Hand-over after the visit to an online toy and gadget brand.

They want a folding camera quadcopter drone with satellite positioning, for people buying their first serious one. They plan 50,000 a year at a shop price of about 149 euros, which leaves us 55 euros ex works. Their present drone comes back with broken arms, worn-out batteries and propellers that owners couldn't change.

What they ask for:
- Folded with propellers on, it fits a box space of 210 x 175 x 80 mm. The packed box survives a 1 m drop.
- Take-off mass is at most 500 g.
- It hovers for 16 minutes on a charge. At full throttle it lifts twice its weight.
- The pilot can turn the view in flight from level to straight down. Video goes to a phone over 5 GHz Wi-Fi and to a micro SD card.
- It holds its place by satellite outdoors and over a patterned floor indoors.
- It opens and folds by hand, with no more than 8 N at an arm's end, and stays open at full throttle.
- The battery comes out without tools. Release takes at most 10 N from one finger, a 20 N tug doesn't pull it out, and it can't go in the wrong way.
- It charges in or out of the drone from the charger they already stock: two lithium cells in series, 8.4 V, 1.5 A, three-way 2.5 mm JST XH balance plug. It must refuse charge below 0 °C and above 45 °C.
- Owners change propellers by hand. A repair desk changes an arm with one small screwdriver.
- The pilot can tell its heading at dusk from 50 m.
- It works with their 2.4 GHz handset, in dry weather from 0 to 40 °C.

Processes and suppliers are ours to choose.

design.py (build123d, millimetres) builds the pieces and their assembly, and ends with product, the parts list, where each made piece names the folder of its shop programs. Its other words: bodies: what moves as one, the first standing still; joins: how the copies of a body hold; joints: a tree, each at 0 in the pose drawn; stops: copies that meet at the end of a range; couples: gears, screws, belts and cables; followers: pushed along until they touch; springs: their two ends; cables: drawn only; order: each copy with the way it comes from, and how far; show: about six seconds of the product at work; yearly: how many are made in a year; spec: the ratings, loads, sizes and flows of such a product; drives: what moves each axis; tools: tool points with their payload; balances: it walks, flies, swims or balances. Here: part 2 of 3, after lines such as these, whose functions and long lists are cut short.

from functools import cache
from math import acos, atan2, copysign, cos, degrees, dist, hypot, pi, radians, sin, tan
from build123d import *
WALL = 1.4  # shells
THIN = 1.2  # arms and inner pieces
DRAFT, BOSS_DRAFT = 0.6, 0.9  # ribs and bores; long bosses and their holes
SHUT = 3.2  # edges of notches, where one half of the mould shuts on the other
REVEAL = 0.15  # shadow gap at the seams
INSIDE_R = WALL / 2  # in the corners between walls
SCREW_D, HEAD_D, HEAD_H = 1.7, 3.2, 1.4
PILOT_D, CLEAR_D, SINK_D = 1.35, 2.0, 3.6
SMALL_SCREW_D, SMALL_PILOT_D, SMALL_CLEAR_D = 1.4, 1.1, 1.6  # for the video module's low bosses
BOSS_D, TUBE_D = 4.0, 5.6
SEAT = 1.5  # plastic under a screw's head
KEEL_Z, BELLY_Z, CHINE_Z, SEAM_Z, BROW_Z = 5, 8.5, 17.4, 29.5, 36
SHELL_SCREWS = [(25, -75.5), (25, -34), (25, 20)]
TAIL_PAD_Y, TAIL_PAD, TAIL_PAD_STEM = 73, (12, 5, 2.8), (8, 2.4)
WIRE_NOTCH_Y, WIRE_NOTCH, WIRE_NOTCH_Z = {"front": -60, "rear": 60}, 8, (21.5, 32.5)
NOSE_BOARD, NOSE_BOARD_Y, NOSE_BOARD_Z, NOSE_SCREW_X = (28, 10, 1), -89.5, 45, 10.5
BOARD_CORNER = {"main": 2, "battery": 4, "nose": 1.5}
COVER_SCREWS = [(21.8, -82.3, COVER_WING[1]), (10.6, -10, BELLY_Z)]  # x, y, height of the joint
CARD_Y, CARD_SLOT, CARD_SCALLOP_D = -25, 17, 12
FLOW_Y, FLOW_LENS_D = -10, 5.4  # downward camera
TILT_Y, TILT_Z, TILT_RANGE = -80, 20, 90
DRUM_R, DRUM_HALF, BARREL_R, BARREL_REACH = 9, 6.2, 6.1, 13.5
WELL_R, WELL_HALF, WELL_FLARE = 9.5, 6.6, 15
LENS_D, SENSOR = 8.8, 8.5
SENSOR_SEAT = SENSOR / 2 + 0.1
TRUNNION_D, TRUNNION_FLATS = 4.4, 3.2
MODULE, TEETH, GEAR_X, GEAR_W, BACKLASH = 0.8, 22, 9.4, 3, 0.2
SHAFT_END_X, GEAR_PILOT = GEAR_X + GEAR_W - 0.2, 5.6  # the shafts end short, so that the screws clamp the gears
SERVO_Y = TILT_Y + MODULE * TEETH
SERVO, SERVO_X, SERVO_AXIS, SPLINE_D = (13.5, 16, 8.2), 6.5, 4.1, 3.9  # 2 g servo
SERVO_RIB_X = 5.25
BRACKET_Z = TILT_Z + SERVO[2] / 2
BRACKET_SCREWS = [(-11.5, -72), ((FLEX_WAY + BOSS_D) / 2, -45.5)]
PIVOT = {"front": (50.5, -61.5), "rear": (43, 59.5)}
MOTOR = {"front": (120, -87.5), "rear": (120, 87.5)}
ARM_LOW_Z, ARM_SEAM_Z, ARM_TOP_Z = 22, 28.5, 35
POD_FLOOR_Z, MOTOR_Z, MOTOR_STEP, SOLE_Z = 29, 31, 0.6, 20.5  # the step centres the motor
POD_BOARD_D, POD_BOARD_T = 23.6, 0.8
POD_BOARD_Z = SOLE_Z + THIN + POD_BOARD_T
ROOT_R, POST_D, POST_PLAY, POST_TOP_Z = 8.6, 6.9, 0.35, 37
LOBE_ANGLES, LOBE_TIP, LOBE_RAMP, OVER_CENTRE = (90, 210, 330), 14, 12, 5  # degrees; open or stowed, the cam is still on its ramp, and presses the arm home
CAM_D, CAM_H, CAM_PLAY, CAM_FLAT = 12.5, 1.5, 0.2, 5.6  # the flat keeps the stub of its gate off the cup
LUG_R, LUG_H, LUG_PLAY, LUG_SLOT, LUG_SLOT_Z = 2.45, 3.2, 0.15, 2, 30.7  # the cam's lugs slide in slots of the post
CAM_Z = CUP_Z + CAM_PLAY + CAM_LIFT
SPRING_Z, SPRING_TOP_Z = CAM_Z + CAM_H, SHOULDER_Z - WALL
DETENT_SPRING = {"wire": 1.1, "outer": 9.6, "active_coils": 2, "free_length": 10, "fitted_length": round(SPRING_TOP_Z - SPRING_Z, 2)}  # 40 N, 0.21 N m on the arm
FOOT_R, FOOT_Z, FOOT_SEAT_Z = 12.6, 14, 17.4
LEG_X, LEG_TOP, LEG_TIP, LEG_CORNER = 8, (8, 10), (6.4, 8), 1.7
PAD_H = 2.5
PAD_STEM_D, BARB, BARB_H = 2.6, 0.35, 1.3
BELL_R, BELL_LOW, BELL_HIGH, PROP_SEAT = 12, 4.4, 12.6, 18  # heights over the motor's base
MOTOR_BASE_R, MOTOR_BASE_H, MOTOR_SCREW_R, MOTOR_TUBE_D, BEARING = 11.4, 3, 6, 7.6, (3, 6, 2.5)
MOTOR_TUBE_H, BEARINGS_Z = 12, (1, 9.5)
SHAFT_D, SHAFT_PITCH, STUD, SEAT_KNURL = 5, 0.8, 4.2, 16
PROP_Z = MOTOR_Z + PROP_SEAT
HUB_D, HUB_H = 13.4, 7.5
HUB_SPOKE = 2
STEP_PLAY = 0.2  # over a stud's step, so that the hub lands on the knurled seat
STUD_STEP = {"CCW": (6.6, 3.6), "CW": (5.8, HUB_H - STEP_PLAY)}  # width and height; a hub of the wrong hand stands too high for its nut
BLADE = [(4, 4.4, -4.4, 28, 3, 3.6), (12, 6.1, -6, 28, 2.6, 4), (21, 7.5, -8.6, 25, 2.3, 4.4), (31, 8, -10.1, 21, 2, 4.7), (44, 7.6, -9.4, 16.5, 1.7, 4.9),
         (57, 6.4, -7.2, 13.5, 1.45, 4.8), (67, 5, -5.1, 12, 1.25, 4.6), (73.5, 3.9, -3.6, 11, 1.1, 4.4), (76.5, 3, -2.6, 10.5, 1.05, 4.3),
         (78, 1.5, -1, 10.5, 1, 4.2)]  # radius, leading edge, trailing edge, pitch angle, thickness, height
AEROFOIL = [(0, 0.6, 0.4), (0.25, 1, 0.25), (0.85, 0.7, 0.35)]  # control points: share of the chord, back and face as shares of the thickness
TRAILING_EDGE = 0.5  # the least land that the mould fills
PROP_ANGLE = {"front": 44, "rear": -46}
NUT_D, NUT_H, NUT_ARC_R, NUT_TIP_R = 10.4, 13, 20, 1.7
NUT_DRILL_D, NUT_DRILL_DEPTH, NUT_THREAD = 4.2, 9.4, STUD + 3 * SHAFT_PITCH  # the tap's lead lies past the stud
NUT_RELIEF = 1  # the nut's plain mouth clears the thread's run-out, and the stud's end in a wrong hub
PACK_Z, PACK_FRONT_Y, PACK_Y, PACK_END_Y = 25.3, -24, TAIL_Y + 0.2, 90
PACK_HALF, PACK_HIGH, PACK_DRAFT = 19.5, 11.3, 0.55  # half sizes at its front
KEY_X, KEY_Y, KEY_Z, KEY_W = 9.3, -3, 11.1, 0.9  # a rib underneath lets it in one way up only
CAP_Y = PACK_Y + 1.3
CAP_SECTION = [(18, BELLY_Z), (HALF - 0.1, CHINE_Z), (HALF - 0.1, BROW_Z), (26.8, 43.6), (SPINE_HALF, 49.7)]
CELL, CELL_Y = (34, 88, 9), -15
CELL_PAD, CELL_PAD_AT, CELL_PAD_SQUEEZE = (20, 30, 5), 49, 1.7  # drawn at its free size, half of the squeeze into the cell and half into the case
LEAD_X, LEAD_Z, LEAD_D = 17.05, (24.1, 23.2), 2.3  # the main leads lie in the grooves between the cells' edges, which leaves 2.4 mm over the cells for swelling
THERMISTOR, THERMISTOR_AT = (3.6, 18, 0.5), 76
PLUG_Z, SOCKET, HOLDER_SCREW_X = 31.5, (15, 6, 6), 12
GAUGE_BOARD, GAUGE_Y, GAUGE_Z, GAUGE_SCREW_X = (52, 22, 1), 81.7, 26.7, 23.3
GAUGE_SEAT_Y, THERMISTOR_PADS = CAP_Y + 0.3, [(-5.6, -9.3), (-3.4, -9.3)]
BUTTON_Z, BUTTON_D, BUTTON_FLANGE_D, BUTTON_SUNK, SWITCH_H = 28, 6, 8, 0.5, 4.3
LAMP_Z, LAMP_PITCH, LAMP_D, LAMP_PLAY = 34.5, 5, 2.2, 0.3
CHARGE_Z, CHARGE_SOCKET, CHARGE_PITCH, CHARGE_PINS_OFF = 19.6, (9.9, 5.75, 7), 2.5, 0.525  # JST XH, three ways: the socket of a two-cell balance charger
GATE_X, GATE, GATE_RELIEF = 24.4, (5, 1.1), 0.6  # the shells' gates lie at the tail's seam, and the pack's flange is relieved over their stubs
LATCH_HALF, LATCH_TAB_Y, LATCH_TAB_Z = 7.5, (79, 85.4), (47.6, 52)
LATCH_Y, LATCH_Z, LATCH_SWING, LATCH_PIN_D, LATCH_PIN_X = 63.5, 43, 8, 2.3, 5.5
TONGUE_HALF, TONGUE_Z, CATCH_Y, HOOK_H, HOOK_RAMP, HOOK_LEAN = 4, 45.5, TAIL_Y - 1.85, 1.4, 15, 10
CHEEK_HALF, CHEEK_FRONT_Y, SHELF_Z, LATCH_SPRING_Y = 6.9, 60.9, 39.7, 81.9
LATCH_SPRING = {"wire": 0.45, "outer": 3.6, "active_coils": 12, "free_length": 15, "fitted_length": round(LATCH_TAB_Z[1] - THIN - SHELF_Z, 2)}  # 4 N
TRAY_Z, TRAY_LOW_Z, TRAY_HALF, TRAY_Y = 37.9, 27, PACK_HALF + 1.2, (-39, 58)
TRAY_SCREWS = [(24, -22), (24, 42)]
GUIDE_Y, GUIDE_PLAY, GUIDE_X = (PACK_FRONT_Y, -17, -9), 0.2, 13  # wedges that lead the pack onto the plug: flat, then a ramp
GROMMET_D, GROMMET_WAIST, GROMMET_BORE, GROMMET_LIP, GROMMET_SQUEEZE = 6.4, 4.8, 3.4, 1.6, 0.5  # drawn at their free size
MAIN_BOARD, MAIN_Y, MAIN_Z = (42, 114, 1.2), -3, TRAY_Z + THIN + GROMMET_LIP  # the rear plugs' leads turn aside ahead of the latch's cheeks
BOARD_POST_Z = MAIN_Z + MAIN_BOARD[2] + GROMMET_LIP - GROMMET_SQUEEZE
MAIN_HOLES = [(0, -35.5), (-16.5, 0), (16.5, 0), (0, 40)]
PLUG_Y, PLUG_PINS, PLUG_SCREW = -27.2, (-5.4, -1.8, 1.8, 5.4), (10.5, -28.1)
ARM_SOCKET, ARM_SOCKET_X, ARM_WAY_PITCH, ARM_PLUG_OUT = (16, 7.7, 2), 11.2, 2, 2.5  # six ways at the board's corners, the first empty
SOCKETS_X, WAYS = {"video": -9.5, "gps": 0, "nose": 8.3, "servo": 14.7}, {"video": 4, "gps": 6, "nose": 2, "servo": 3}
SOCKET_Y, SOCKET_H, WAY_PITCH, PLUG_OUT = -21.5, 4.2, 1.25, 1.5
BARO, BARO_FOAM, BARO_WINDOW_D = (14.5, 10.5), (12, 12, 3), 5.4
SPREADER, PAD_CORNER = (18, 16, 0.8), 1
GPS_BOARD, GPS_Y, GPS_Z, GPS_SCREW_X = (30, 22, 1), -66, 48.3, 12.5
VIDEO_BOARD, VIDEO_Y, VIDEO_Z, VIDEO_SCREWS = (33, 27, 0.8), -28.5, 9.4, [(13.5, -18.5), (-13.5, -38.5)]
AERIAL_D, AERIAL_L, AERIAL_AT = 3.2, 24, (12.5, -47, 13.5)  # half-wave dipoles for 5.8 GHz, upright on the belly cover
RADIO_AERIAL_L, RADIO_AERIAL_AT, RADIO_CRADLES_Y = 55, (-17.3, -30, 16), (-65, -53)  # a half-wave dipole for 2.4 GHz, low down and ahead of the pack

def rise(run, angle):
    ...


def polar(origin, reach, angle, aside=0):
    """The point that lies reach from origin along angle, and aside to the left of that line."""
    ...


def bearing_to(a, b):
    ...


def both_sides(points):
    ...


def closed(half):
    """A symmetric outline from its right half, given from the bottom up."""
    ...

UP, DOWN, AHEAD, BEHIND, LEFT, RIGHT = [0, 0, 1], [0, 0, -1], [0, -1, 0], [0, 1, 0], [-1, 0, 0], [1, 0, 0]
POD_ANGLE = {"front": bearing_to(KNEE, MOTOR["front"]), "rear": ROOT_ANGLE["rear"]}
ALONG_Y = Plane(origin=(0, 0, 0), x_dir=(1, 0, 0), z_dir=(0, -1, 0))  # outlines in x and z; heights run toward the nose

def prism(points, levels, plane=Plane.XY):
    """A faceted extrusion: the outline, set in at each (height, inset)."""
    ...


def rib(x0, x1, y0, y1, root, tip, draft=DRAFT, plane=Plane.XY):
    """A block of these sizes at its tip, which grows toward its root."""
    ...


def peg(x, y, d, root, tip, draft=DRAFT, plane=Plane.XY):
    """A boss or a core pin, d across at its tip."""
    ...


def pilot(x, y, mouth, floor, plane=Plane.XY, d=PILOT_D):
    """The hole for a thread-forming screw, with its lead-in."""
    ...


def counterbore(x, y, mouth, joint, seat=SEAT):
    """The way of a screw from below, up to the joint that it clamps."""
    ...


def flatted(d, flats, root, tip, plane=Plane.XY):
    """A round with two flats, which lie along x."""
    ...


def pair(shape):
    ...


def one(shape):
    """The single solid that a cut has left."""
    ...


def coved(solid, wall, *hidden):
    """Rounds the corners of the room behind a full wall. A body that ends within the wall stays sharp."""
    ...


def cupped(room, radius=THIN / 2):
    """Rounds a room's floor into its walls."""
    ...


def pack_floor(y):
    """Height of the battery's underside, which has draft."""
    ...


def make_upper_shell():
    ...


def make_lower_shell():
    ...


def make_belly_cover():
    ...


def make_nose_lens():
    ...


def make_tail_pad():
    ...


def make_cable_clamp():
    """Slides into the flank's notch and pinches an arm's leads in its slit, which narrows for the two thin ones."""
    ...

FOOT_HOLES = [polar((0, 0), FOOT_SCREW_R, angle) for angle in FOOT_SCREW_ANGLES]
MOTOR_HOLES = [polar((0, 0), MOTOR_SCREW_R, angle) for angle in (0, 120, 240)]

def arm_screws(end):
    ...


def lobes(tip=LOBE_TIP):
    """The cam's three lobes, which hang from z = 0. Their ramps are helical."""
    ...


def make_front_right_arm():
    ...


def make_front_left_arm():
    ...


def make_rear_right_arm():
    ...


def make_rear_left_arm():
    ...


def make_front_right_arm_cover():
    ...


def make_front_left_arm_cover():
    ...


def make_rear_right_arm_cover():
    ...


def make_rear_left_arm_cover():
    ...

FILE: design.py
def make_detent_cam():
    bore, lug = POST_D + POST_PLAY, (LUG_SLOT - LUG_PLAY) / 2
    with BuildPart() as cam:
        add(peg(0, 0, CAM_D - 0.1, CAM_H, 0, 1))
        add([one(lobe & peg(0, 0, CAM_D - 0.3, 1, -2, 0)) for lobe in lobes()])
        add([peg(0, 0, bore, -2, CAM_H, 0), rib(-CAM_D, CAM_D, -CAM_D, -CAM_FLAT, -0.1, CAM_H, 1)], mode=Mode.SUBTRACT)
        add([one(Rot(0, 0, angle) * rib(LUG_R, bore, -lug, lug, 0, LUG_H, 0.5) & peg(0, 0, bore + 0.05, 0, LUG_H, 0.5)) for angle in LOBE_ANGLES])
    return cam.part


def coil(spring):
    with BuildPart() as tube:
        with BuildSketch():
            Circle(spring["outer"] / 2)
            Circle(spring["outer"] / 2 - spring["wire"], mode=Mode.SUBTRACT)
        extrude(amount=spring["fitted_length"])
    return tube.part


def make_detent_spring():
    return coil(DETENT_SPRING)


def leg(wall=0.0):
    """The foot's tapered leg, whose outer side is flush with the disc."""
    sections = []
    for z, (long, wide), x in ((PAD_H + wall, LEG_TIP, LEG_X + 0.3), (FOOT_Z + 0.5 + 2 * wall, LEG_TOP, LEG_X - 0.2)):
        outline = Wire.make_rect(long - 2 * wall, wide - 2 * wall, Plane((x, 0, z)))
        sections.append(outline.fillet_2d(LEG_CORNER - wall, outline.vertices()))
    return Solid.make_loft(sections, True)


def foot_rooms():
    """The hollows of the disc and the leg."""
    bore = 2 * (FOOT_R - THIN) - 0.5
    return [cupped(peg(0, 0, bore, SOLE_Z + 1, FOOT_Z + THIN, 2)), one(leg(THIN) & peg(0, 0, bore, SOLE_Z, 0, 0))]


def make_foot():
    """Smoked, so that the pod's light shines through; it stands on z = 0 with its pad."""
    with BuildPart() as foot:
        add(peg(0, 0, 2 * FOOT_R - 0.5, SOLE_Z, FOOT_Z, 2))
        fillet(foot.edges().group_by(Axis.Z)[0], 0.5)
        add(leg())
        add(foot_rooms(), mode=Mode.SUBTRACT)
        add([peg(x, y, TUBE_D - 0.2, FOOT_Z + 0.5, SOLE_Z) for x, y in FOOT_HOLES])
        add([counterbore(x, y, FOOT_Z - 1, SOLE_Z, SOLE_Z - FOOT_SEAT_Z) for x, y in FOOT_HOLES], mode=Mode.SUBTRACT)
        add(peg(LEG_X + 0.3, 0, PAD_STEM_D, PAD_H - 1, PAD_H + THIN + 0.1, 0), mode=Mode.SUBTRACT)
    return foot.part


def make_foot_pad():
    with BuildPart() as pad:
        with BuildSketch(Plane.XY.offset(PAD_H)):
            RectangleRounded(*LEG_TIP, LEG_CORNER)
        extrude(amount=PAD_H, dir=(0, 0, -1), taper=5)
        fillet(pad.faces().sort_by(Axis.Z)[0].edges(), 0.6)
        # the stem, whose barb is pushed through the sole
        add([peg(0, 0, PAD_STEM_D, PAD_H, PAD_H + THIN, 0), peg(0, 0, PAD_STEM_D + 2 * BARB, PAD_H + THIN, PAD_H + THIN + BARB_H, 0)])
        chamfer(pad.faces().sort_by(Axis.Z)[-1].edges(), BARB + 0.4)
    return pad.part


# ---------------------------------------------------------------- motors and propellers


def make_motor_base():
    with BuildPart() as base:
        with BuildSketch():
            Circle(MOTOR_BASE_R)
            with PolarLocations(BELL_R - 1, 3, 60):
                Circle(4.2, mode=Mode.SUBTRACT)
            with Locations(*MOTOR_HOLES):
                Circle(1, mode=Mode.SUBTRACT)
        extrude(amount=MOTOR_BASE_H)
        add(peg(0, 0, MOTOR_TUBE_D, 0, MOTOR_TUBE_H, 0))
        add([peg(0, 0, BEARING[1], 0, BEARINGS_Z[0] + BEARING[2], 0), peg(0, 0, BEARING[1], BEARINGS_Z[1], MOTOR_TUBE_H, 0), peg(0, 0, 5, 0, MOTOR_TUBE_H, 0)], mode=Mode.SUBTRACT)
    return base.part


def make_motor_stator():
    """Twelve wound teeth on an 18 x 6 stack."""
    with BuildPart() as stator:
        with BuildSketch(Plane.XY.offset(5.4)):
            Circle(9)
            Circle(8.3, mode=Mode.SUBTRACT)
            with PolarLocations(8.7, 12, 15):
                Rectangle(2, 1, mode=Mode.SUBTRACT)
            with PolarLocations(6.5, 12):
                Rectangle(4.2, 1.2)
            Circle(4.9)
            Circle(MOTOR_TUBE_D / 2, mode=Mode.SUBTRACT)
        extrude(amount=6)
        with BuildSketch(Plane.YZ.offset(5.2)):
            with Locations((0, 8.4)):
                SlotOverall(8.4, 2.6, rotation=90)
        winding = extrude(amount=2.9, mode=Mode.PRIVATE)
        with PolarLocations(0, 12):
            add(winding)
    return stator.part


def make_motor_bearing():
    bore, outer, width = BEARING
    with BuildPart() as bearing:
        with BuildSketch():
            Circle(outer / 2)
            Circle(bore / 2 + 0.02, mode=Mode.SUBTRACT)
        extrude(amount=width)
    return bearing.part


def motor_bell(hand):
    """A plain drum under a smooth, closed cone."""
    shaft, (step_d, step_h) = BEARING[0] / 2, STUD_STEP[hand]
    with BuildPart() as bell:
        with BuildSketch(Plane.XZ):
            Polygon((0, 0.2), (2.3, 0.2), (2.3, 0.9), (shaft, 0.9), (shaft, 12.1), (2.3, 12.1), (2.3, 13.5), (4.5, 15.5), (6, 15.5), (BELL_R - 1.2, BELL_HIGH - 0.4),
                    (BELL_R - 1.2, BELL_LOW), (BELL_R, BELL_LOW), (BELL_R, BELL_HIGH), (BELL_R - 0.4, BELL_HIGH + 0.6), (5.8, PROP_SEAT - 0.9), (5.5, PROP_SEAT),
                    (0, PROP_SEAT), align=None)
        revolve(axis=Axis.Z)
        # fourteen magnets inside the flux ring
        with Locations((0, 0, 8.4)), PolarLocations(10.1, 14):
            Box(1.6, 3.4, 6)
        # the knurled seat that drives the propeller, and the round M5 x 0.8 stud with its step
        with BuildSketch(Plane.XY.offset(PROP_SEAT)):
            with PolarLocations(4.3, SEAT_KNURL):
                Rectangle(1.8, 0.6)
        extrude(amount=-0.2, taper=45, mode=Mode.SUBTRACT)
        add([peg(0, 0, SHAFT_D, PROP_SEAT, PROP_SEAT + HUB_H + STUD, 0), peg(0, 0, step_d, PROP_SEAT, PROP_SEAT + step_h, 0)])
        chamfer(bell.faces().sort_by(Axis.Z)[-1].edges().filter_by(GeomType.CIRCLE), 0.3)
    return bell.part


def make_motor_bell_ccw():
    return motor_bell("CCW")


def make_motor_bell_cw():
    return motor_bell("CW")


def blade_section(radius, lead, trail, pitch, thick, height):
    """An aerofoil across the blade, with a round nose, an almost flat face and a thin trailing edge."""
    at = lambda share, up: Vector(radius, y := lead + (trail - lead) * share, height + rise(y, pitch) + up)
    back = [at(0, 0), *(at(share, thick * up) for share, up, _ in AEROFOIL), at(1, TRAILING_EDGE / 2)]
    face = [at(0, 0), *(at(share, -thick * down) for share, _, down in AEROFOIL), at(1, -TRAILING_EDGE / 2)]
    return Wire([Edge.make_bezier(*back), Edge.make_line(back[-1], face[-1]), Edge.make_bezier(*face[::-1])])


def stepped_propeller(hand):
    """Its blades are those of an anticlockwise rotor; hand sets the bore for the stud's step."""
    step_d, step_h = STUD_STEP[hand]
    blade = Solid.make_loft([blade_section(*row) for row in BLADE])
    with BuildPart() as propeller:
        add([peg(0, 0, HUB_D - 0.1, HUB_H / 2, z, 1) for z in (0, HUB_H)])
        with PolarLocations(0, 2):
            add(blade)
        add([peg(0, 0, SHAFT_D + 0.1, 0, HUB_H, 0), peg(0, 0, step_d + 0.1, 0, step_h + STEP_PLAY, 0)], mode=Mode.SUBTRACT)
        # four pockets under the hub, between its spokes
        with BuildSketch():
            Circle(HUB_D / 2 - WALL)
            Circle(step_d / 2 + 1, mode=Mode.SUBTRACT)
            with PolarLocations(0, 2, angular_range=180):
                Rectangle(HUB_D, HUB_SPOKE, mode=Mode.SUBTRACT)
        extrude(amount=HUB_H - 2.5, taper=2, mode=Mode.SUBTRACT)
    return propeller.part


def make_propeller_ccw():
    return stepped_propeller("CCW")


def make_propeller_cw():
    return mirror(stepped_propeller("CW"), Plane.XZ)


def nut_outline():
    """Where the ogive meets the round tip, and the centres of both arcs, as (radius, height)."""
    tip = (0, NUT_H - NUT_TIP_R)
    centre = polar(tip, NUT_ARC_R - NUT_TIP_R, 180 + degrees(acos((NUT_ARC_R - NUT_D / 2) / (NUT_ARC_R - NUT_TIP_R))))
    return polar(centre, NUT_ARC_R, bearing_to(centre, tip)), centre, tip


def make_bullet_nut():
    joint, centre, _ = nut_outline()
    with BuildPart() as nut:
        with BuildSketch(Plane.XZ):
            with BuildLine():
                Polyline((0, NUT_H), (0, NUT_DRILL_DEPTH + rise(NUT_DRILL_D / 2, 31)), (NUT_DRILL_D / 2, NUT_DRILL_DEPTH), (NUT_DRILL_D / 2, NUT_THREAD),
                         (SHAFT_D / 2, NUT_THREAD), (SHAFT_D / 2, NUT_RELIEF), (SHAFT_D / 2 + 0.15, NUT_RELIEF), (SHAFT_D / 2 + 0.15, 0), (NUT_D / 2 - 0.3, 0), (NUT_D / 2, 0.3), (NUT_D / 2, centre[1]))
                RadiusArc((NUT_D / 2, centre[1]), joint, -NUT_ARC_R)
                RadiusArc(joint, (0, NUT_H), -NUT_TIP_R)
            make_face()
        revolve(axis=Axis.Z)
    return nut.part


# ---------------------------------------------------------------- camera and tilt drive; the origin lies on the tilt axis


def housing_rooms():
    """The drum's hollow, the lens's bore and the slot for the flex."""
    return [peg(0, 0, 2 * (DRUM_R - THIN) - 0.2, -1, SENSOR_SEAT, 1, Plane.YZ), peg(0, 0, LENS_D + 0.1, 0, BARREL_REACH + 1, 0, ALONG_Y),
            rib(6, 10, -0.6, 0.6, -1, 3.6, SHUT, Plane.YZ)]


def housing_half():
    """The right half of the drum and barrel round the camera."""
    grip = SENSOR_SEAT
    with BuildPart() as half:
        add(peg(0, 0, 2 * BARREL_R, 4, BARREL_REACH + 1, 0, ALONG_Y) & rib(-BARREL_REACH + 0.05, 0, -9, 9, 0, 9, DRAFT, Plane.YZ))
        add([peg(0, 0, 2 * DRUM_R - 0.2, 0, DRUM_HALF, 1, Plane.YZ), peg(0, 0, 7, 1, WELL_HALF - 0.05, 1, Plane.YZ)])
        add(housing_rooms(), mode=Mode.SUBTRACT)
        # ribs round the sensor holder and bosses for the two pegs
        add([rib(-4, 1, z, z + 1, grip + 0.1, 0, DRAFT, Plane.YZ) for z in (grip, -grip - 1)])
        add([rib(y, y + 1, -3, 3, grip + 0.3, 3.55, DRAFT, Plane.YZ) for y in (-5.05, 1.05)])
        add([peg(4.6, z, 3.6, grip + 0.1, 0, DRAFT, Plane.YZ) for z in (4.6, -4.6)])
    return half.part


def make_right_camera_housing():
    with BuildPart() as housing:
        add(housing_half())
        # trunnion with flats and a screw hole for the gear
        add([peg(0, 0, TRUNNION_D, DRUM_HALF, GEAR_X, 0, Plane.YZ), flatted(TRUNNION_D, TRUNNION_FLATS, GEAR_X, SHAFT_END_X, Plane.YZ)])
        chamfer(housing.faces().sort_by(Axis.X)[-1].edges(), 0.3)
        add(pilot(0, 0, SHAFT_END_X, SHAFT_END_X - GEAR_PILOT, Plane.YZ), mode=Mode.SUBTRACT)
        add([peg(4.6, z, 1.7, -1, 2.5, 0, Plane.YZ) for z in (4.6, -4.6)], mode=Mode.SUBTRACT)
    return housing.part


def make_left_camera_housing():
    with BuildPart() as housing:
        add(housing_half())
        add(peg(0, 0, TRUNNION_D, DRUM_HALF, GEAR_X, 0, Plane.YZ))
        chamfer(housing.faces().sort_by(Axis.X)[-1].edges(), 0.3)
        add([peg(4.6, z, 1.5, 0, -2, 1.5, Plane.YZ) for z in (4.6, -4.6)])
        mirror(about=Plane.YZ, mode=Mode.REPLACE)
    return housing.part


def make_camera():
    """Sensor board, holder and M7 lens."""
    with BuildPart() as camera:
        add(rib(-SENSOR / 2, SENSOR / 2, -4, 1, -SENSOR / 2, SENSOR / 2, 0))
        add([peg(0, 0, 7, 4, 10, 0, ALONG_Y), peg(0, 0, LENS_D, 9.5, BARREL_REACH, 0, ALONG_Y)])
        add(peg(0, 0, 5, BARREL_REACH, BARREL_REACH - 1, 50, ALONG_Y), mode=Mode.SUBTRACT)
    return camera.part


def make_camera_glass():
    with BuildPart() as glass:
        with BuildSketch():
            with BuildLine():
                Polyline((0, 0.85), (0, 0), (2.5, 0))
                RadiusArc((2.5, 0), (0, 0.85), -4.1)
            make_face()
        revolve(axis=Axis.Y)
        mirror(about=Plane.XZ, mode=Mode.REPLACE)
    return glass.part


def gear_outline():
    """Involute teeth, 20 degrees, one of them on +x."""
    pitch_r = MODULE * TEETH / 2
    base_r, tip_r, root_r = pitch_r * cos(radians(20)), pitch_r + MODULE, pitch_r - 1.25 * MODULE
    involute = lambda r: tan(angle := acos(min(base_r / r, 1))) - angle
    half = lambda r: degrees((pi * MODULE - BACKLASH) / 4 / pitch_r + involute(pitch_r) - involute(r))
    radii = [root_r, *(base_r + (tip_r - base_r) * k / 5 for k in range(6))]
    edges, step = [], 360 / TEETH
    for tooth in (k * step for k in range(TEETH)):
        up, down = ([Vector(polar((0, 0), r, tooth + side * half(r))) for r in radii] for side in (-1, 1))
        edges += [Edge.make_spline(up), Edge.make_three_point_arc(up[-1], polar((0, 0), tip_r, tooth), down[-1]), Edge.make_spline(down[::-1]),
                  Edge.make_three_point_arc(down[0], polar((0, 0), root_r, tooth + step / 2), polar((0, 0), root_r, tooth + step - half(root_r)))]
    return Face(Wire(edges))


def spline_outline(d):
    """The servo's serration."""
    return Face(Wire.make_polygon([polar((0, 0), d / 2 - 0.3 * (k % 2), k * 15) for k in range(24)]))


def gear(bore):
    with BuildPart() as wheel:
        extrude(gear_outline(), GEAR_W)
        add(peg(0, 0, 12.4, GEAR_W + 1, 1.5, 2) - peg(0, 0, 7, 1, GEAR_W + 1, 2), mode=Mode.SUBTRACT)
        add(bore, mode=Mode.SUBTRACT)
    return wheel.part


def make_camera_gear():
    return gear(flatted(TRUNNION_D + 0.1, TRUNNION_FLATS + 0.1, 0, GEAR_W))


def make_servo_gear():
    return gear(Solid.extrude(spline_outline(SPLINE_D + 0.1), (0, 0, GEAR_W)))


def make_servo_case():
    deep, long, wide = SERVO
    with BuildPart() as case:
        add(rib(SERVO_X - deep, SERVO_X, -SERVO_AXIS, long - SERVO_AXIS, -wide / 2, wide / 2, 0))
        add(rib(SERVO_RIB_X - 1.85, SERVO_RIB_X - 0.65, -SERVO_AXIS - 3, long - SERVO_AXIS + 3, -wide / 2, wide / 2, 0))
        add([peg(0, 0, 7.6, SERVO_X, GEAR_X - 0.6, 0, Plane.YZ), peg(4.5, 0, 4, SERVO_X, GEAR_X - 0.6, 0, Plane.YZ)])
        add([peg(y, 0, 1.6, 3, 5, 0, Plane.YZ) for y in (-SERVO_AXIS - 1.6, long - SERVO_AXIS + 1.6)], mode=Mode.SUBTRACT)
        add(peg(0, 0, SPLINE_D + 0.1, GEAR_X - 4, GEAR_X, 0, Plane.YZ), mode=Mode.SUBTRACT)
    return case.part


def make_servo_output():
    with BuildPart() as output:
        spline = SHAFT_END_X - GEAR_X
        extrude(spline_outline(SPLINE_D), spline)
        add(peg(0, 0, SPLINE_D, 0, -3.9, 0))
        add(pilot(0, 0, spline, spline - GEAR_PILOT), mode=Mode.SUBTRACT)
    return output.part


def make_tilt_bracket():
    inner, outer, back = WELL_HALF + 0.15, WELL_HALF + 1.8, SERVO_Y - SERVO_AXIS + SERVO[1] + 1.5
    (x0, y0), (x1, y1) = BRACKET_SCREWS
    outline = [(outer, TILT_Y - 4), (outer, y1 - 5), (x1 + 3, y1 - 3), (x1 + 3, y1 + 3), (x1 - 3, y1 + 3), (x1 - 7, back), (-outer, back), (-outer, y0 + 10),
               (x0 - 3, y0 + 4), (x0 - 3, y0 - 3), (-outer, y0 - 7), (-outer, TILT_Y - 4), (-inner, TILT_Y - 4), (-inner, SERVO_Y - 4.5), (inner, SERVO_Y - 4.5), (inner, TILT_Y - 4)]
    with BuildPart() as bracket:
        add(prism(outline, [(BRACKET_Z, 0), (BRACKET_Z + SEAT, 0.05)]))
        add(pair(rib(inner + 0.1, outer - 0.1, TILT_Y - 3.8, TILT_Y + 3.8, BRACKET_Z, TILT_Z, 1)))
        # ribs over the two fingers that hold the trunnions down
        for side, end in ((1, y1 - HEAD_D / 2 - 0.5), (-1, back - 1)):
            add(rib(side * (inner + 0.2), side * (outer - 0.2), TILT_Y - 3.5, end, BRACKET_Z + 1, BRACKET_Z + 7))
        add(rib(-outer + 0.1, SERVO_X - SERVO[0] - 0.15, SERVO_Y - 2, SERVO_Y + 10, BRACKET_Z, BRACKET_Z - 3, 1))
        add([peg(TILT_Y, TILT_Z, TRUNNION_D + 0.2, -9, 9, 0, Plane.YZ), *(peg(x, y, CLEAR_D, BRACKET_Z, BRACKET_Z + SEAT, 0) for x, y in BRACKET_SCREWS)], mode=Mode.SUBTRACT)
    return bracket.part




def pack_tube(wall=0.0):
    grown = rise(PACK_Y - PACK_FRONT_Y, PACK_DRAFT) - wall
    section = Wire.make_rect(2 * (PACK_HALF + grown), 2 * (PACK_HIGH + grown), Plane((0, PACK_Y, PACK_Z), x_dir=(1, 0, 0), z_dir=(0, -1, 0)))
    face = Face(section.fillet_2d(3.6 - wall, section.vertices()))
    tube = Solid.extrude_taper(face, (0, PACK_FRONT_Y + wall - PACK_Y, 0), PACK_DRAFT)
    return one(tube + Solid.extrude(face, (0, 2, 0))) if wall else tube


def latch_channel():
    """The way of the latch between the case's cheeks, with the grooves that its pins slide home in. The channel's top is the latch's stop."""
    half, pin, rear = TONGUE_HALF + 0.2, LATCH_PIN_D / 2 + 0.05, -CAP_Y - 0.1
    channel = rib(-half, half, SHELF_Z - 0.2, TONGUE_Z - 0.15, rear, -CHEEK_FRONT_Y + 0.1, DRAFT, ALONG_Y)
    return channel + rib(-LATCH_PIN_X - 0.2, LATCH_PIN_X + 0.2, LATCH_Z - pin, LATCH_Z + pin, rear, pin - LATCH_Y, DRAFT, ALONG_Y)


def under_latch():
    return rib(-TONGUE_HALF - 0.4, TONGUE_HALF + 0.4, PACK_Z, SHELF_Z - 0.2, -CHEEK_FRONT_Y + 1, -PACK_Y, DRAFT, ALONG_Y)


def cap_screw_sinks():
    return [peg(x, GAUGE_Z, SINK_D, -PACK_Y + 1, -GAUGE_SEAT_Y, DRAFT, ALONG_Y) for x in (GAUGE_SCREW_X, -GAUGE_SCREW_X)]


def gate_relief(margin, root_y, tip_y):
    wide, high = GATE[0] / 2 + margin, GATE[1] + REVEAL + margin
    return rib(GATE_X - wide, GATE_X + wide, SEAM_Z - high, SEAM_Z + high, -root_y, -tip_y, 5, ALONG_Y)

def make_battery_case():
    section, (wide, _, high) = closed(CAP_SECTION), SOCKET
    with BuildPart() as case:
        add([pack_tube(), prism(section, [(-CAP_Y, 0), (-PACK_Y, 0.05)], ALONG_Y)])
        # the cheeks that carry the latch, and the key
        add(rib(-CHEEK_HALF, CHEEK_HALF, PACK_Z + PACK_HIGH, TONGUE_Z - 0.2, -PACK_Y, -CHEEK_FRONT_Y, DRAFT, ALONG_Y) - under_latch())
        add(rib(KEY_X - KEY_W / 2, KEY_X + KEY_W / 2, KEY_Z, PACK_Z - PACK_HIGH, -PACK_Y, -KEY_Y, 0.5, ALONG_Y))
        # the lip that locates the cap, and the tubes on which the cap's screws clamp the board
        within = lambda by: [WALL + by] * (len(section) - 1) + [WALL + by + 0.25]  # the cap's floor rises faster than its sides
        spigot = prism(section, [(-CAP_Y, WALL + 0.2), (-CAP_Y - 1.2, within(0.4))], ALONG_Y)
        lip = spigot - prism(section, [(-CAP_Y + 1, within(1.4)), (-CAP_Y - 2, within(1.3))], ALONG_Y)
        add(one(lip - rib(-LATCH_HALF - 3, LATCH_HALF + 3, 70, 90, 40, 55, 0)))
        for x in (GAUGE_SCREW_X, -GAUGE_SCREW_X):
            add(peg(x, GAUGE_Z, TUBE_D - 0.2, -CAP_Y, -GAUGE_Y, 1, ALONG_Y))
            add(peg(x, GAUGE_Z, CLEAR_D, -PACK_Y, -GAUGE_Y, 0, ALONG_Y), mode=Mode.SUBTRACT)
        add(gate_relief(0.5, CAP_Y, CAP_Y + GATE_RELIEF) & spigot)  # keeps the flange's wall behind the relief
        add([pack_tube(THIN), latch_channel(), *cap_screw_sinks(), gate_relief(0.4, PACK_Y - 0.1, PACK_Y + GATE_RELIEF)], mode=Mode.SUBTRACT)
        with BuildSketch(ALONG_Y.offset(-PACK_FRONT_Y)):
            with Locations((0, PLUG_Z)):
                Rectangle(wide + 0.1, high + 0.1)
                with GridLocations(2 * HOLDER_SCREW_X, 1, 2, 1):
                    Circle(CLEAR_D / 2)
        extrude(amount=-THIN, mode=Mode.SUBTRACT)
    return case.part


def make_socket_holder():
    """The bulkhead between the socket and the cells. Screwed to the case's front wall, it traps the socket and takes the push of the blades."""
    (wide, deep, high), root, wall = SOCKET, THIN - CELL_Y, -PACK_FRONT_Y - THIN
    low, top = PLUG_Z - high / 2, PLUG_Z + high / 2
    with BuildPart() as holder:
        with BuildSketch(ALONG_Y.offset(-CELL_Y)):
            with Locations((0, PACK_Z + GATE_RELIEF / 2)):  # its lower edge leaves room for the stub of its gate
                RectangleRounded(2 * (PACK_HALF - THIN - 0.2), 2 * (PACK_HIGH - THIN - 0.2) - GATE_RELIEF, 2)
            with Locations(*both_sides([(LEAD_X + 1, LEAD_Z[0])])):
                RectangleRounded(6, 3.6, 1.2, mode=Mode.SUBTRACT)
        extrude(amount=THIN, taper=1)
        # ribs behind the socket's flange and its back, and a shelf under it
        add(pair(rib(wide / 2 + 0.1, wide / 2 + 0.1 + THIN, low, top, root, wall - THIN, DRAFT, ALONG_Y)))
        add([rib(x - 0.5, x + 0.5, low, top, root, -PACK_FRONT_Y - deep, DRAFT, ALONG_Y) for x in (-wide / 3, 0, wide / 3)])
        add(rib(-1.5, 1.5, low - 0.1 - THIN, low - 0.1, root, wall - THIN - 0.2, DRAFT, ALONG_Y))
        for x in (HOLDER_SCREW_X, -HOLDER_SCREW_X):
            add(peg(x, PLUG_Z, BOSS_D, root, wall, BOSS_DRAFT, ALONG_Y))
            add(pilot(x, PLUG_Z, wall, root + 0.5, ALONG_Y), mode=Mode.SUBTRACT)
    return holder.part


def cap_body(wall=0.0):
    around = lambda chine, flank, bevel, spine, belly: [by + wall for by in (chine, flank, flank + 0.1, bevel, spine, bevel, flank + 0.1, flank, chine, belly)]
    levels = [(-CAP_Y + bool(wall), wall - 0.05 * bool(wall)), (-86 + 0.3 * wall, around(0.6, 0.3, 1.2, 1.5, 1.8)), (-PACK_END_Y + wall, around(*(by - 0.5 * wall for by in (4.2, 3, 4, 4.2, 5))))]
    return coved(prism(closed(CAP_SECTION), levels, ALONG_Y), wall, AHEAD)


def latch_way():
    return rib(-LATCH_HALF - 0.25, LATCH_HALF + 0.25, SHELF_Z, 55, -CAP_Y + 1, -LATCH_TAB_Y[1] - 0.6, DRAFT, ALONG_Y)


def lamps_x():
    return [(k - 1.5) * LAMP_PITCH for k in range(4)]


def make_battery_cap():
    board_y, pin = GAUGE_Y + GAUGE_BOARD[2], LATCH_PIN_D / 2 + 0.05
    with BuildPart() as cap:
        add(cap_body())
        add(cap_body(WALL), mode=Mode.SUBTRACT)
        # the box round the latch, whose floor is the spring's seat and the latch's stop
        add(one(rib(-LATCH_HALF - 1.4, LATCH_HALF + 1.4, SHELF_Z - THIN, 55, -PACK_END_Y, -CAP_Y - 0.1, DRAFT, ALONG_Y) & cap_body(WALL / 2)))
        add([latch_way(), rib(-LATCH_HALF, LATCH_HALF, SHELF_Z + 0.1, 55, -CAP_Y, -PACK_END_Y, DRAFT, ALONG_Y) & cap_body(WALL)], mode=Mode.SUBTRACT)
        # two fingers guide its sides, and reach into the case's grooves to shut its pins in
        finger = rib(LATCH_PIN_X - 1.05, LATCH_PIN_X - 0.05, SHELF_Z - 0.5, LATCH_Z + 1, -PACK_END_Y + 1, -LATCH_Y - pin, 0.5, ALONG_Y)
        add(pair(one(finger - rib(0, 9, 30, LATCH_Z - 1.15, -LATCH_Y, -CAP_Y - 0.1, 0.5, ALONG_Y))))
        for x in (GAUGE_SCREW_X, -GAUGE_SCREW_X):
            add(one(peg(x, GAUGE_Z, BOSS_D, -PACK_END_Y, -board_y, 1, ALONG_Y) & cap_body(WALL / 2)))
            add(pilot(x, GAUGE_Z, -board_y, -board_y - 5.2, ALONG_Y), mode=Mode.SUBTRACT)
        with BuildSketch(ALONG_Y.offset(-PACK_END_Y)):
            with Locations((0, BUTTON_Z)):
                Circle(BUTTON_D / 2 + 0.2)
            with Locations(*[(x, LAMP_Z) for x in lamps_x()]):
                Circle(LAMP_D / 2)
            with Locations((0, CHARGE_Z)):
                RectangleRounded(CHARGE_SOCKET[0] + 0.6, CHARGE_SOCKET[1] + 0.6, 0.5)
        extrude(amount=WALL, mode=Mode.SUBTRACT)
        add(peg(0, BUTTON_Z, BUTTON_D, -PACK_END_Y - 0.1, -PACK_END_Y + BUTTON_SUNK + 0.1, 60, ALONG_Y), mode=Mode.SUBTRACT)  # the dish that the button is sunk in
    return cap.part


def make_battery_latch():
    """It rocks on two pins at its nose. The roof's edge on the ramp swings it down; a pull on the pack draws the hook further in."""
    (front, rear), (neck, top), half = LATCH_TAB_Y, LATCH_TAB_Z, TONGUE_HALF
    nose, low, crest = LATCH_Y - LATCH_PIN_D / 2, LATCH_Z - LATCH_PIN_D / 2, (CATCH_Y - rise(HOOK_H, HOOK_LEAN), TONGUE_Z + HOOK_H)
    outline = lambda x, y0, y1: [(-x, y0), (x, y0), (x, y1), (-x, y1)]
    with BuildPart() as latch:
        add(prism(outline(LATCH_HALF, front, rear), [(neck, 0), (top, [0.06, 0.06, 1, 0.06])]))
        fillet(latch.edges().group_by(Axis.Z)[-1], 0.5)
        # the stem, whose heel is bevelled to land flat, the tongue with its hook, and the pins
        stem = prism(outline(half, front, rear), [(low, [-0.1, 0.06, 0.06, 0.06]), (neck, 0)])
        add(stem.split(Plane((0, front, low), x_dir=(1, 0, 0), z_dir=(0, -sin(radians(LATCH_SWING)), cos(radians(LATCH_SWING))))))
        side = [(nose - 1, low), (front, low), (front, TONGUE_Z), (CATCH_Y, TONGUE_Z), crest, (crest[0] - 0.9, crest[1]), (nose - 1, crest[1] - rise(crest[0] + 0.1 - nose, HOOK_RAMP))]
        add(one(prism(side, [(-8, 0), (8, 0)], Plane.YZ) & prism(outline(half, nose, rear), [(low - 1, 0.03), (LATCH_Z, 0), (neck, 0.06)])))
        add(peg(LATCH_Y, LATCH_Z, LATCH_PIN_D, -LATCH_PIN_X, LATCH_PIN_X, 0, Plane.YZ))
        # the spring's pocket and the coring
        add([peg(0, LATCH_SPRING_Y, LATCH_SPRING["outer"] + 0.3, low, top - THIN), rib(WALL - half, half - WALL, LATCH_Y + 5, front - 2, low - 1, TONGUE_Z - 1.6),
             *pair(rib(half + 0.2, LATCH_HALF - THIN, front + THIN, rear - 2, neck - 1, top - THIN))], mode=Mode.SUBTRACT)
    return latch.part


def make_latch_spring():
    return coil(LATCH_SPRING)


def make_cell():
    with BuildPart() as cell:
        Box(*CELL, align=(Align.CENTER, Align.MIN, Align.MIN))
        fillet(cell.edges().filter_by(Axis.Y), 2.7)
        add(rib(-CELL[0] / 2 + 3, CELL[0] / 2 - 3, CELL[1], CELL[1] + 2.5, 3.5, 5.5, 0))  # the sealed end with its tabs
    return cell.part


def pad(size):
    with BuildPart() as sheet:
        with BuildSketch():
            RectangleRounded(*size[:2], PAD_CORNER)
        extrude(amount=size[2])
    return sheet.part


def make_cell_pad():
    return pad(CELL_PAD)


def make_thermistor():
    return pad(THERMISTOR)


def blades(thick, high, y0, y1):
    return [rib(x - thick / 2, x + thick / 2, y0, y1, -high / 2, high / 2, 0) for x in PLUG_PINS]


def make_battery_socket():
    wide, deep, high = SOCKET
    with BuildPart() as socket:
        add([rib(-wide / 2, wide / 2, 0, deep, -high / 2, high / 2, 0), rib(-wide / 2 - 1, wide / 2 + 1, THIN, 2 * THIN, -high / 2 - 0.6, high / 2 + 0.6, 0)])
        add([*blades(0.7, 3.4, 0, 5.2), *(rib(x - 0.35, x + 0.35, -1.7, 1.7, 0, -0.8, 35, ALONG_Y) for x in PLUG_PINS)], mode=Mode.SUBTRACT)  # slots with lead-ins
    return socket.part


def make_battery_plug():
    (wide, _, high), ear, y = SOCKET, PLUG_SCREW[0], PLUG_SCREW[1] - PLUG_Y
    with BuildPart() as plug:
        add([rib(-wide / 2, wide / 2, -3, 2.7, -high / 2, high / 2, 0), rib(-ear - 2.5, ear + 2.5, y - 2.1, y + 2.1, high / 2 - SEAT, high / 2, 0)])
        add(blades(0.66, 3, 2.7, 8))
        add([peg(x, y, CLEAR_D, 0, high, 0) for x in (ear, -ear)], mode=Mode.SUBTRACT)
    return plug.part


def make_charge_socket():
    """A shroud round three posts; two slots in one wall key the plug."""
    (wide, deep, high), wall, floor = CHARGE_SOCKET, 0.8, 1.9
    with BuildPart() as socket:
        with BuildSketch():
            Rectangle(wide, deep)
        extrude(amount=high)
        with BuildSketch(Plane.XY.offset(floor)):
            Rectangle(wide - 2 * wall, deep - 2 * wall)
            with Locations((0, deep / 2)), GridLocations(2 * CHARGE_PITCH, 1, 2, 1):
                Rectangle(1.5, 3 * wall)
            with Locations((0, CHARGE_PINS_OFF)), GridLocations(CHARGE_PITCH, 1, 3, 1):
                Rectangle(0.64, 0.64, mode=Mode.SUBTRACT)
        extrude(amount=high - floor, mode=Mode.SUBTRACT)
    return socket.part


def make_switch_body():
    with BuildPart() as body:
        add(rib(-3, 3, -3, 3, 0, 3.5, 0))
        with Locations((0, 0, 0.15)), GridLocations(7.6, 4.5, 2, 2):
            Box(1.8, 0.7, 0.3)
        add(peg(0, 0, 3.7, 2.2, 3.5, 0), mode=Mode.SUBTRACT)
    return body.part


def make_switch_plunger():
    with BuildPart() as plunger:
        add(peg(0, 0, 3.5, 2.45, SWITCH_H, 0))
        chamfer(plunger.faces().sort_by(Axis.Z)[-1].edges(), 0.15)
    return plunger.part


def make_power_button():
    with BuildPart() as button:
        add([peg(0, 0, BUTTON_FLANGE_D, 0, WALL, 1), peg(0, 0, BUTTON_D, 0, PACK_END_Y - BUTTON_SUNK - GAUGE_Y - GAUGE_BOARD[2] - SWITCH_H, 1)])
        fillet(button.faces().sort_by(Axis.Z)[-1].edges(), 0.5)
    return button.part


def make_light_guide():
    with BuildPart() as guide:
        with BuildSketch():
            SlotOverall(3 * LAMP_PITCH + 4, 4)
        extrude(amount=-THIN, taper=2)
        add([peg(x, 0, LAMP_D - LAMP_PLAY, 0, WALL, 0) for x in lamps_x()] + [peg(x, 0, LAMP_D - 0.2, -THIN, -4, 1.5) for x in lamps_x()])
    return guide.part


# ---------------------------------------------------------------- tray, boards and modules


def tray_tunnel():
    """The way of the battery under the tray."""
    tunnel = rib(-TRAY_HALF, TRAY_HALF, TRAY_Y[0] - 1, TRAY_Y[1] + 1, TRAY_LOW_Z - 1, TRAY_Z)
    return tunnel.fillet(INSIDE_R, tunnel.faces().sort_by(Axis.Z)[-1].edges().filter_by(Axis.Y))


def tray_body():
    """Its open ends lean more than its sides."""
    (y0, y1), half, top = TRAY_Y, TRAY_HALF + THIN, TRAY_Z + THIN
    return prism([(-half, y0), (half, y0), (half, y1), (-half, y1)], [(TRAY_LOW_Z, [-rise(top - TRAY_LOW_Z, lean) for lean in (SHUT, DRAFT) * 2]), (top, 0)])


def make_board_tray():
    (y0, y1), top = TRAY_Y, TRAY_Z + THIN
    with BuildPart() as tray:
        add(tray_body())
        fillet(tray.faces().sort_by(Axis.Z)[-1].edges().filter_by(Axis.Y), 1.5)
        for x, y in TRAY_SCREWS:
            add(pair(rib(TRAY_HALF + 0.5, x + 2.5, y - 3, y + 3, TRAY_LOW_Z, TRAY_LOW_Z + SEAT, 1)))
        add(tray_tunnel(), mode=Mode.SUBTRACT)
        # wedges on the sides and the ceiling, which lead the pack's socket onto the blades
        home, flat, ramp = GUIDE_Y
        side, ceiling = PACK_HALF + GUIDE_PLAY, PACK_Z + PACK_HIGH + GUIDE_PLAY
        add(pair(prism([(TRAY_HALF + 0.5, home), (TRAY_HALF + 0.5, ramp + 3), (side, flat), (side, home)], [(TRAY_Z + 0.5, -0.1), (TRAY_LOW_Z, 0.02)])))
        wedge = prism([(home, ceiling), (flat, ceiling), (ramp + 3, TRAY_Z + 0.5), (home - 0.1, TRAY_Z + 0.5)], [(0, 0), (TRAY_HALF, 0)], Plane.YZ)
        add(pair(one(wedge & rib(GUIDE_X - 0.5, GUIDE_X + 0.5, y0, y1, top, ceiling - 1))))
        # the battery plug's bosses and the two ribs that it lies on, and posts for the main board's grommets
        seat = PLUG_Z + SOCKET[2] / 2
        add([peg(x, y, BOSS_D, TRAY_Z, seat) for x, y in both_sides([PLUG_SCREW])] + [rib(-SOCKET[0] / 2, SOCKET[0] / 2, y, y + 1, TRAY_Z, seat) for y in (PLUG_Y - 2.6, PLUG_Y + 1.5)])
        add([peg(x, y, GROMMET_BORE - 0.05, top, BOARD_POST_Z) for x, y in MAIN_HOLES])
        add([pilot(x, y, BOARD_POST_Z, TRAY_Z) for x, y in MAIN_HOLES] + [pilot(x, y, seat, top) for x, y in both_sides([PLUG_SCREW])], mode=Mode.SUBTRACT)
        with BuildSketch(Plane.XY.offset(TRAY_Z)):
            with Locations((0, 10)), GridLocations(1, 19, 1, 3):
                RectangleRounded(22, 15, 3)
        extrude(amount=THIN, mode=Mode.SUBTRACT)
        add([peg(x, y, CLEAR_D, TRAY_LOW_Z, TRAY_LOW_Z + SEAT, 0) for x, y in both_sides(TRAY_SCREWS)], mode=Mode.SUBTRACT)
    return tray.part


def bare_board(size, corner, holes):
    """holes: (x, y, diameter)."""
    with BuildPart() as board:
        with BuildSketch():
            RectangleRounded(*size[:2], corner)
            for x, y, d in holes:
                with Locations((x, y)):
                    Circle(d / 2, mode=Mode.SUBTRACT)
        extrude(amount=size[2])
    return board.part


def make_main_board():
    return bare_board(MAIN_BOARD, BOARD_CORNER["main"], [(x, y - MAIN_Y, GROMMET_WAIST) for x, y in MAIN_HOLES])


def make_battery_board():
    return bare_board(GAUGE_BOARD, BOARD_CORNER["battery"], [(x, 0, CLEAR_D) for x in (GAUGE_SCREW_X, -GAUGE_SCREW_X)])


def make_nose_light_board():
    return bare_board(NOSE_BOARD, BOARD_CORNER["nose"], [(x, 0, CLEAR_D) for x in (NOSE_SCREW_X, -NOSE_SCREW_X)])


def make_pod_light_board():
    with BuildPart() as board:
        with BuildSketch():
            Circle(POD_BOARD_D / 2)
            with Locations(*FOOT_HOLES):
                Circle(CLEAR_D / 2, mode=Mode.SUBTRACT)
        extrude(amount=POD_BOARD_T)
    return board.part


def plug_nose(ways, grow=0.0):
    """What a 1.25 mm plug pushes down into its socket, with the key that turns it the right way round."""
    half = (ways - 1) * WAY_PITCH / 2 + 0.85 + grow
    return rib(-half, half, -0.7 - grow, 1.1 + grow, 1.3, SOCKET_H, 0) + rib(-0.5, 0.5, 0, 1.6, 1.3, SOCKET_H, 0)


def header(ways, low, high):
    half = (ways - 1) * WAY_PITCH / 2 + 1.5
    return rib(-half, half, -1.15, 2.05, low, high, 0)


def make_socket(ways):
    with BuildPart() as socket:
        add(header(ways, 0, SOCKET_H))
        add(plug_nose(ways), mode=Mode.SUBTRACT)
    return socket.part


def make_plug(ways):
    with BuildPart() as plug:
        add([plug_nose(ways, 0.01), header(ways, SOCKET_H, SOCKET_H + PLUG_OUT)])
    return plug.part


def arm_plug_nose(grow=0.0):
    """Its two top corners are stepped, so that it goes in one way up."""
    half, high = 3 * ARM_WAY_PITCH + 0.5 + grow, ARM_SOCKET[2]
    return rib(-half, half, 0, 4.5, 0.4 - grow, high / 2, 0) + rib(0.8 - half, half - 0.8, 0, 4.5, high / 2, high - 0.4 + grow, 0)


def make_arm_socket():
    wide, deep, high = ARM_SOCKET
    with BuildPart() as socket:
        add(rib(-wide / 2, wide / 2, 0, deep, 0, high, 0))
        add(arm_plug_nose(), mode=Mode.SUBTRACT)
    return socket.part


def make_arm_plug():
    half = ARM_SOCKET[0] / 2 - 1
    with BuildPart() as plug:
        add([arm_plug_nose(0.01), rib(-half, half, -ARM_PLUG_OUT, 0, 0.1, ARM_SOCKET[2], 0)])
    return plug.part


def make_video_socket():
    return make_socket(WAYS["video"])


def make_video_plug():
    return make_plug(WAYS["video"])


def make_gps_socket():
    return make_socket(WAYS["gps"])


def make_gps_plug():
    return make_plug(WAYS["gps"])


def make_nose_socket():
    return make_socket(WAYS["nose"])


def make_nose_plug():
    return make_plug(WAYS["nose"])


def make_servo_socket():
    return make_socket(WAYS["servo"])


def make_servo_plug():
    return make_plug(WAYS["servo"])


def make_grommet():
    with BuildPart() as grommet:
        add([peg(0, 0, GROMMET_D, z, z + GROMMET_LIP, 0) for z in (-GROMMET_LIP, MAIN_BOARD[2])] + [peg(0, 0, GROMMET_WAIST, 0, MAIN_BOARD[2], 0)])
        add(peg(0, 0, GROMMET_BORE, -2, 4, 0), mode=Mode.SUBTRACT)
    return grommet.part


def make_barometer_frame():
    """Its window keeps the adhesive away from the sensor's port."""
    with BuildPart() as frame:
        add(pad(BARO_FOAM))
        add(peg(0, 0, BARO_WINDOW_D, 0, BARO_FOAM[2], 0), mode=Mode.SUBTRACT)
    return frame.part


def make_barometer_foam():
    """Open-celled and bare on both faces: it lets the pressure through, and keeps draught and light out."""
    return pad(BARO_FOAM)


def make_gps_module():
    with BuildPart() as module:
        add(bare_board(GPS_BOARD, 2, [(x, 0, CLEAR_D) for x in (GPS_SCREW_X, -GPS_SCREW_X)]))
        add([rib(-8, 8, -4, 9, 0, -2.2, 0), rib(-1.5, 1.5, -9, -6, 0, -0.9, 0)])  # receiver's can; the compass lies ahead, away from the motors' leads
    return module.part


def make_gps_patch():
    return pad((18, 18, 4))


def make_video_module():
    half, thick = VIDEO_BOARD[0] / 2, VIDEO_BOARD[2]
    card = CARD_Y - VIDEO_Y
    with BuildPart() as module:
        add(bare_board(VIDEO_BOARD, 1, [(x, y - VIDEO_Y, SMALL_CLEAR_D) for x, y in VIDEO_SCREWS]))
        add([rib(-6, 6, -6, 6, thick, thick + 1.2, 0), rib(-5, 5, -13, -9.5, thick, thick + 1, 0), rib(-4, 4, 10, 13, thick, thick + 1, 0)])  # processor, flex sockets
        add([rib(-half, -half + 14.5, card - 7, card + 7, 0, -1.9, 0), rib(1, 14, -11, 4, 0, -1.6, 0)])  # card socket, radio's can
        add(rib(-half, -half + 13, card - 5.6, card + 5.6, -0.7, -1.7, 0), mode=Mode.SUBTRACT)  # takes a micro SD card, 11 x 15 x 1
    return module.part


def make_heat_spreader():
    return pad(SPREADER)


def make_downward_camera():
    with BuildPart() as camera:
        add([rib(-4, 4, -4, 4, 0, 3.8, 0), peg(0, 0, FLOW_LENS_D, 0, -1.3, 0)])
        add(peg(0, 0, 2, -1.3, -0.8, 45), mode=Mode.SUBTRACT)
    return camera.part


def dipole(length):
    """Its lead leaves at z = 0."""
    with BuildPart() as aerial:
        add(peg(0, 0, AERIAL_D, 0, length, 0))
        fillet(aerial.edges().filter_by(GeomType.CIRCLE), 0.5)
    return aerial.part


def make_aerial():
    return dipole(AERIAL_L)


def make_radio_aerial():
    return dipole(RADIO_AERIAL_L)


# ---------------------------------------------------------------- screws


def pan_screw(d, length, head_d, head_h, point, washer=0.0):
    with BuildPart() as screw:
        with BuildSketch(Plane.XZ):
            Polygon((0, -length), (d / 2 - point[0], -length), (d / 2, point[1] - length), (d / 2, 0), (head_d / 2, 0), (head_d / 2, 0.55 * head_h),
                    (0.33 * head_d, head_h), (0, head_h), align=None)
        revolve(axis=Axis.Z)
        if washer:
            add(peg(0, 0, washer, 0, 0.5, 0))
        with BuildSketch(Plane.XY.offset(head_h)):
            Rectangle(d, 0.25 * d)
            Rectangle(0.25 * d, d)
        extrude(amount=-0.6 * head_h, mode=Mode.SUBTRACT)
    return screw.part


def tapping_screw(length, washer=0.0):
    return pan_screw(SCREW_D, length, HEAD_D, HEAD_H, (0.7, 1.36), washer)


def make_short_screw():
    return pan_screw(SMALL_SCREW_D, 4, 2.7, 1.16, (0.55, 1.12))


def make_screw():
    return tapping_screw(6)


def make_long_screw():
    return tapping_screw(8)


def make_foot_screw():
    return tapping_screw(10)


def make_washer_screw():
    return tapping_screw(5, washer=5.5)


def make_motor_screw():
    return pan_screw(2, 5, 4, 1.6, (0.25, 0.25), washer=5.5)


# ---------------------------------------------------------------- places

CORNERS = [("front", -1), ("front", 1), ("rear", -1), ("rear", 1)]  # copies 1 to 4
UPWARD, FORWARD, REARWARD, ACROSS = (180, 0, 0), (90, 0, 0), (-90, 0, 0), (90, 90, 0)


def sided(point, side):
    return side * point[0], *point[1:]


def at_pivot(end, side, z=0.0):
    return Location((*sided(PIVOT[end], side), z))


def at_motor(end, side, z, angle=None):
    angle = POD_ANGLE[end] if angle is None else angle
    return Location((*sided(MOTOR[end], side), z), angle if side > 0 else 180 - angle)


def at_rotor(end, side, z):
    return at_motor(end, side, z, PROP_ANGLE[end])


def clockwise(end, side):
    """Seen from above. A clockwise rotor's nut has a left-hand thread: a propeller that lags on its round stud winds its nut tighter, until the knurl grips."""
    return (end == "front") == (side > 0)


def at_socket(name):
    return Location((SOCKETS_X[name], SOCKET_Y, BOARD_TOP_Z))


def arm_socket_mouth(end):
    """Its y, just inside the main board's edge, and the way from there toward the board's middle."""
    inward = 1 if end == "front" else -1
    return MAIN_Y - inward * (MAIN_BOARD[1] / 2 - 0.5), inward


def at_arm_socket(end, side):
    y, inward = arm_socket_mouth(end)
    return Location((side * ARM_SOCKET_X, y, BOARD_TOP_Z), 90 - 90 * inward)


def arm_way(number):
    """How far that way lies to the right of its socket's middle, seen into the mouth."""
    return (number - 3.5) * ARM_WAY_PITCH


def cell_place(layer):
    return Location((0, CELL_Y, pack_floor(CELL_Y) + THIN), (-PACK_DRAFT, 0, 0)) * Pos(0, 0, layer * CELL[2])


TILT_AXIS, SERVO_PLACE = Location((0, TILT_Y, TILT_Z)), Location((0, SERVO_Y, TILT_Z))
SERVO_SHAFT = Location((GEAR_X, SERVO_Y, TILT_Z), ACROSS) * Rot(0, 0, 180 / TEETH)
SWITCH_PLACE = Location((0, GAUGE_Y + GAUGE_BOARD[2], BUTTON_Z), REARWARD)
BOARD_TOP_Z = MAIN_Z + MAIN_BOARD[2]
SCREW_PLACES = {
    "shell": [Location((x, y, SEAM_Z - SEAT), UPWARD) for x, y in both_sides(SHELL_SCREWS)],
    "cover": [Location((x, y, z - SEAT - 0.3), UPWARD) for x, y, z in both_sides(COVER_SCREWS)],
    "arm": [at_pivot(end, side) * Location((*sided(hole, side), ARM_SEAM_Z - SEAT), UPWARD) for end, side in CORNERS for hole in arm_screws(end)],
    "tray": [Location((x, y, TRAY_LOW_Z + SEAT)) for x, y in both_sides(TRAY_SCREWS)],
    "bracket": [Location((x, y, BRACKET_Z + SEAT)) for x, y in BRACKET_SCREWS],
    "gps": [Location((x, GPS_Y, GPS_Z), UPWARD) for x in (GPS_SCREW_X, -GPS_SCREW_X)],
    "nose": [Location((x, NOSE_BOARD_Y + NOSE_BOARD[2], NOSE_BOARD_Z), REARWARD) for x in (NOSE_SCREW_X, -NOSE_SCREW_X)],
    "plug": [Location((x, y, PLUG_Z + SOCKET[2] / 2 - SEAT), UPWARD) for x, y in both_sides([PLUG_SCREW])],
    "holder": [Location((x, PACK_FRONT_Y, PLUG_Z), FORWARD) for x in (HOLDER_SCREW_X, -HOLDER_SCREW_X)],
}

if __name__ == "__main__":
    motor_base, stator, bearing, nut = make_motor_base(), make_motor_stator(), make_motor_bearing(), make_bullet_nut()
    bell_ccw, bell_cw = make_motor_bell_ccw(), make_motor_bell_cw()
    ccw, cw, foot, foot_pad, pod_light = make_propeller_ccw(), make_propeller_cw(), make_foot(), make_foot_pad(), make_pod_light_board()
    cam, spring, clamp, grommet, cell, aerial = make_detent_cam(), make_detent_spring(), make_cable_clamp(), make_grommet(), make_cell(), make_aerial()
    screw, short_screw, foot_screw, washer_screw, motor_screw = make_screw(), make_short_screw(), make_foot_screw(), make_washer_screw(), make_motor_screw()
    long_screw, arm_socket, arm_plug = make_long_screw(), make_arm_socket(), make_arm_plug()
    assembly = Compound(children=[
        Location() * make_lower_shell(),  # Lower shell-1
        Location() * make_upper_shell(),  # Upper shell-1
        Location() * make_belly_cover(),  # Belly cover-1
        Location() * make_nose_lens(),  # Nose lens-1
        Location((0, TAIL_PAD_Y, BELLY_Z)) * make_tail_pad(),  # Tail pad-1
        *[Location((0, WIRE_NOTCH_Y[end], 0), 90 - 90 * side) * clamp for end, side in CORNERS],  # Cable clamp
        at_pivot("front", -1) * make_front_left_arm(),  # Front left arm-1
        at_pivot("front", 1) * make_front_right_arm(),  # Front right arm-1
        at_pivot("rear", -1) * make_rear_left_arm(),  # Rear left arm-1
        at_pivot("rear", 1) * make_rear_right_arm(),  # Rear right arm-1
        at_pivot("front", -1) * make_front_left_arm_cover(),  # Front left arm cover-1
        at_pivot("front", 1) * make_front_right_arm_cover(),  # Front right arm cover-1
        at_pivot("rear", -1) * make_rear_left_arm_cover(),  # Rear left arm cover-1
        at_pivot("rear", 1) * make_rear_right_arm_cover(),  # Rear right arm cover-1
        *[at_pivot(*corner, CAM_Z) * cam for corner in CORNERS],  # Detent cam
        *[at_pivot(*corner, SPRING_Z) * spring for corner in CORNERS],  # Detent spring
        *[at_motor(*corner, 0) * foot for corner in CORNERS],  # Foot
        *[at_motor(*corner, 0) * Pos(LEG_X + 0.3, 0) * foot_pad for corner in CORNERS],  # Foot pad
        *[at_motor(*corner, POD_BOARD_Z) * Rot(*UPWARD) * pod_light for corner in CORNERS],  # Pod light board
        *[at_motor(*corner, MOTOR_Z) * motor_base for corner in CORNERS],  # Motor base
        *[at_motor(*corner, MOTOR_Z) * stator for corner in CORNERS],  # Motor stator
        *[at_motor(*corner, MOTOR_Z + z) * bearing for corner in CORNERS for z in BEARINGS_Z],  # Motor bearing
        *[at_rotor(*corner, MOTOR_Z) * bell_ccw for corner in CORNERS if not clockwise(*corner)],  # Motor bell CCW
        *[at_rotor(*corner, MOTOR_Z) * bell_cw for corner in CORNERS if clockwise(*corner)],  # Motor bell CW
        *[at_rotor(*corner, PROP_Z) * ccw for corner in CORNERS if not clockwise(*corner)],  # Propeller CCW
        *[at_rotor(*corner, PROP_Z) * cw for corner in CORNERS if clockwise(*corner)],  # Propeller CW
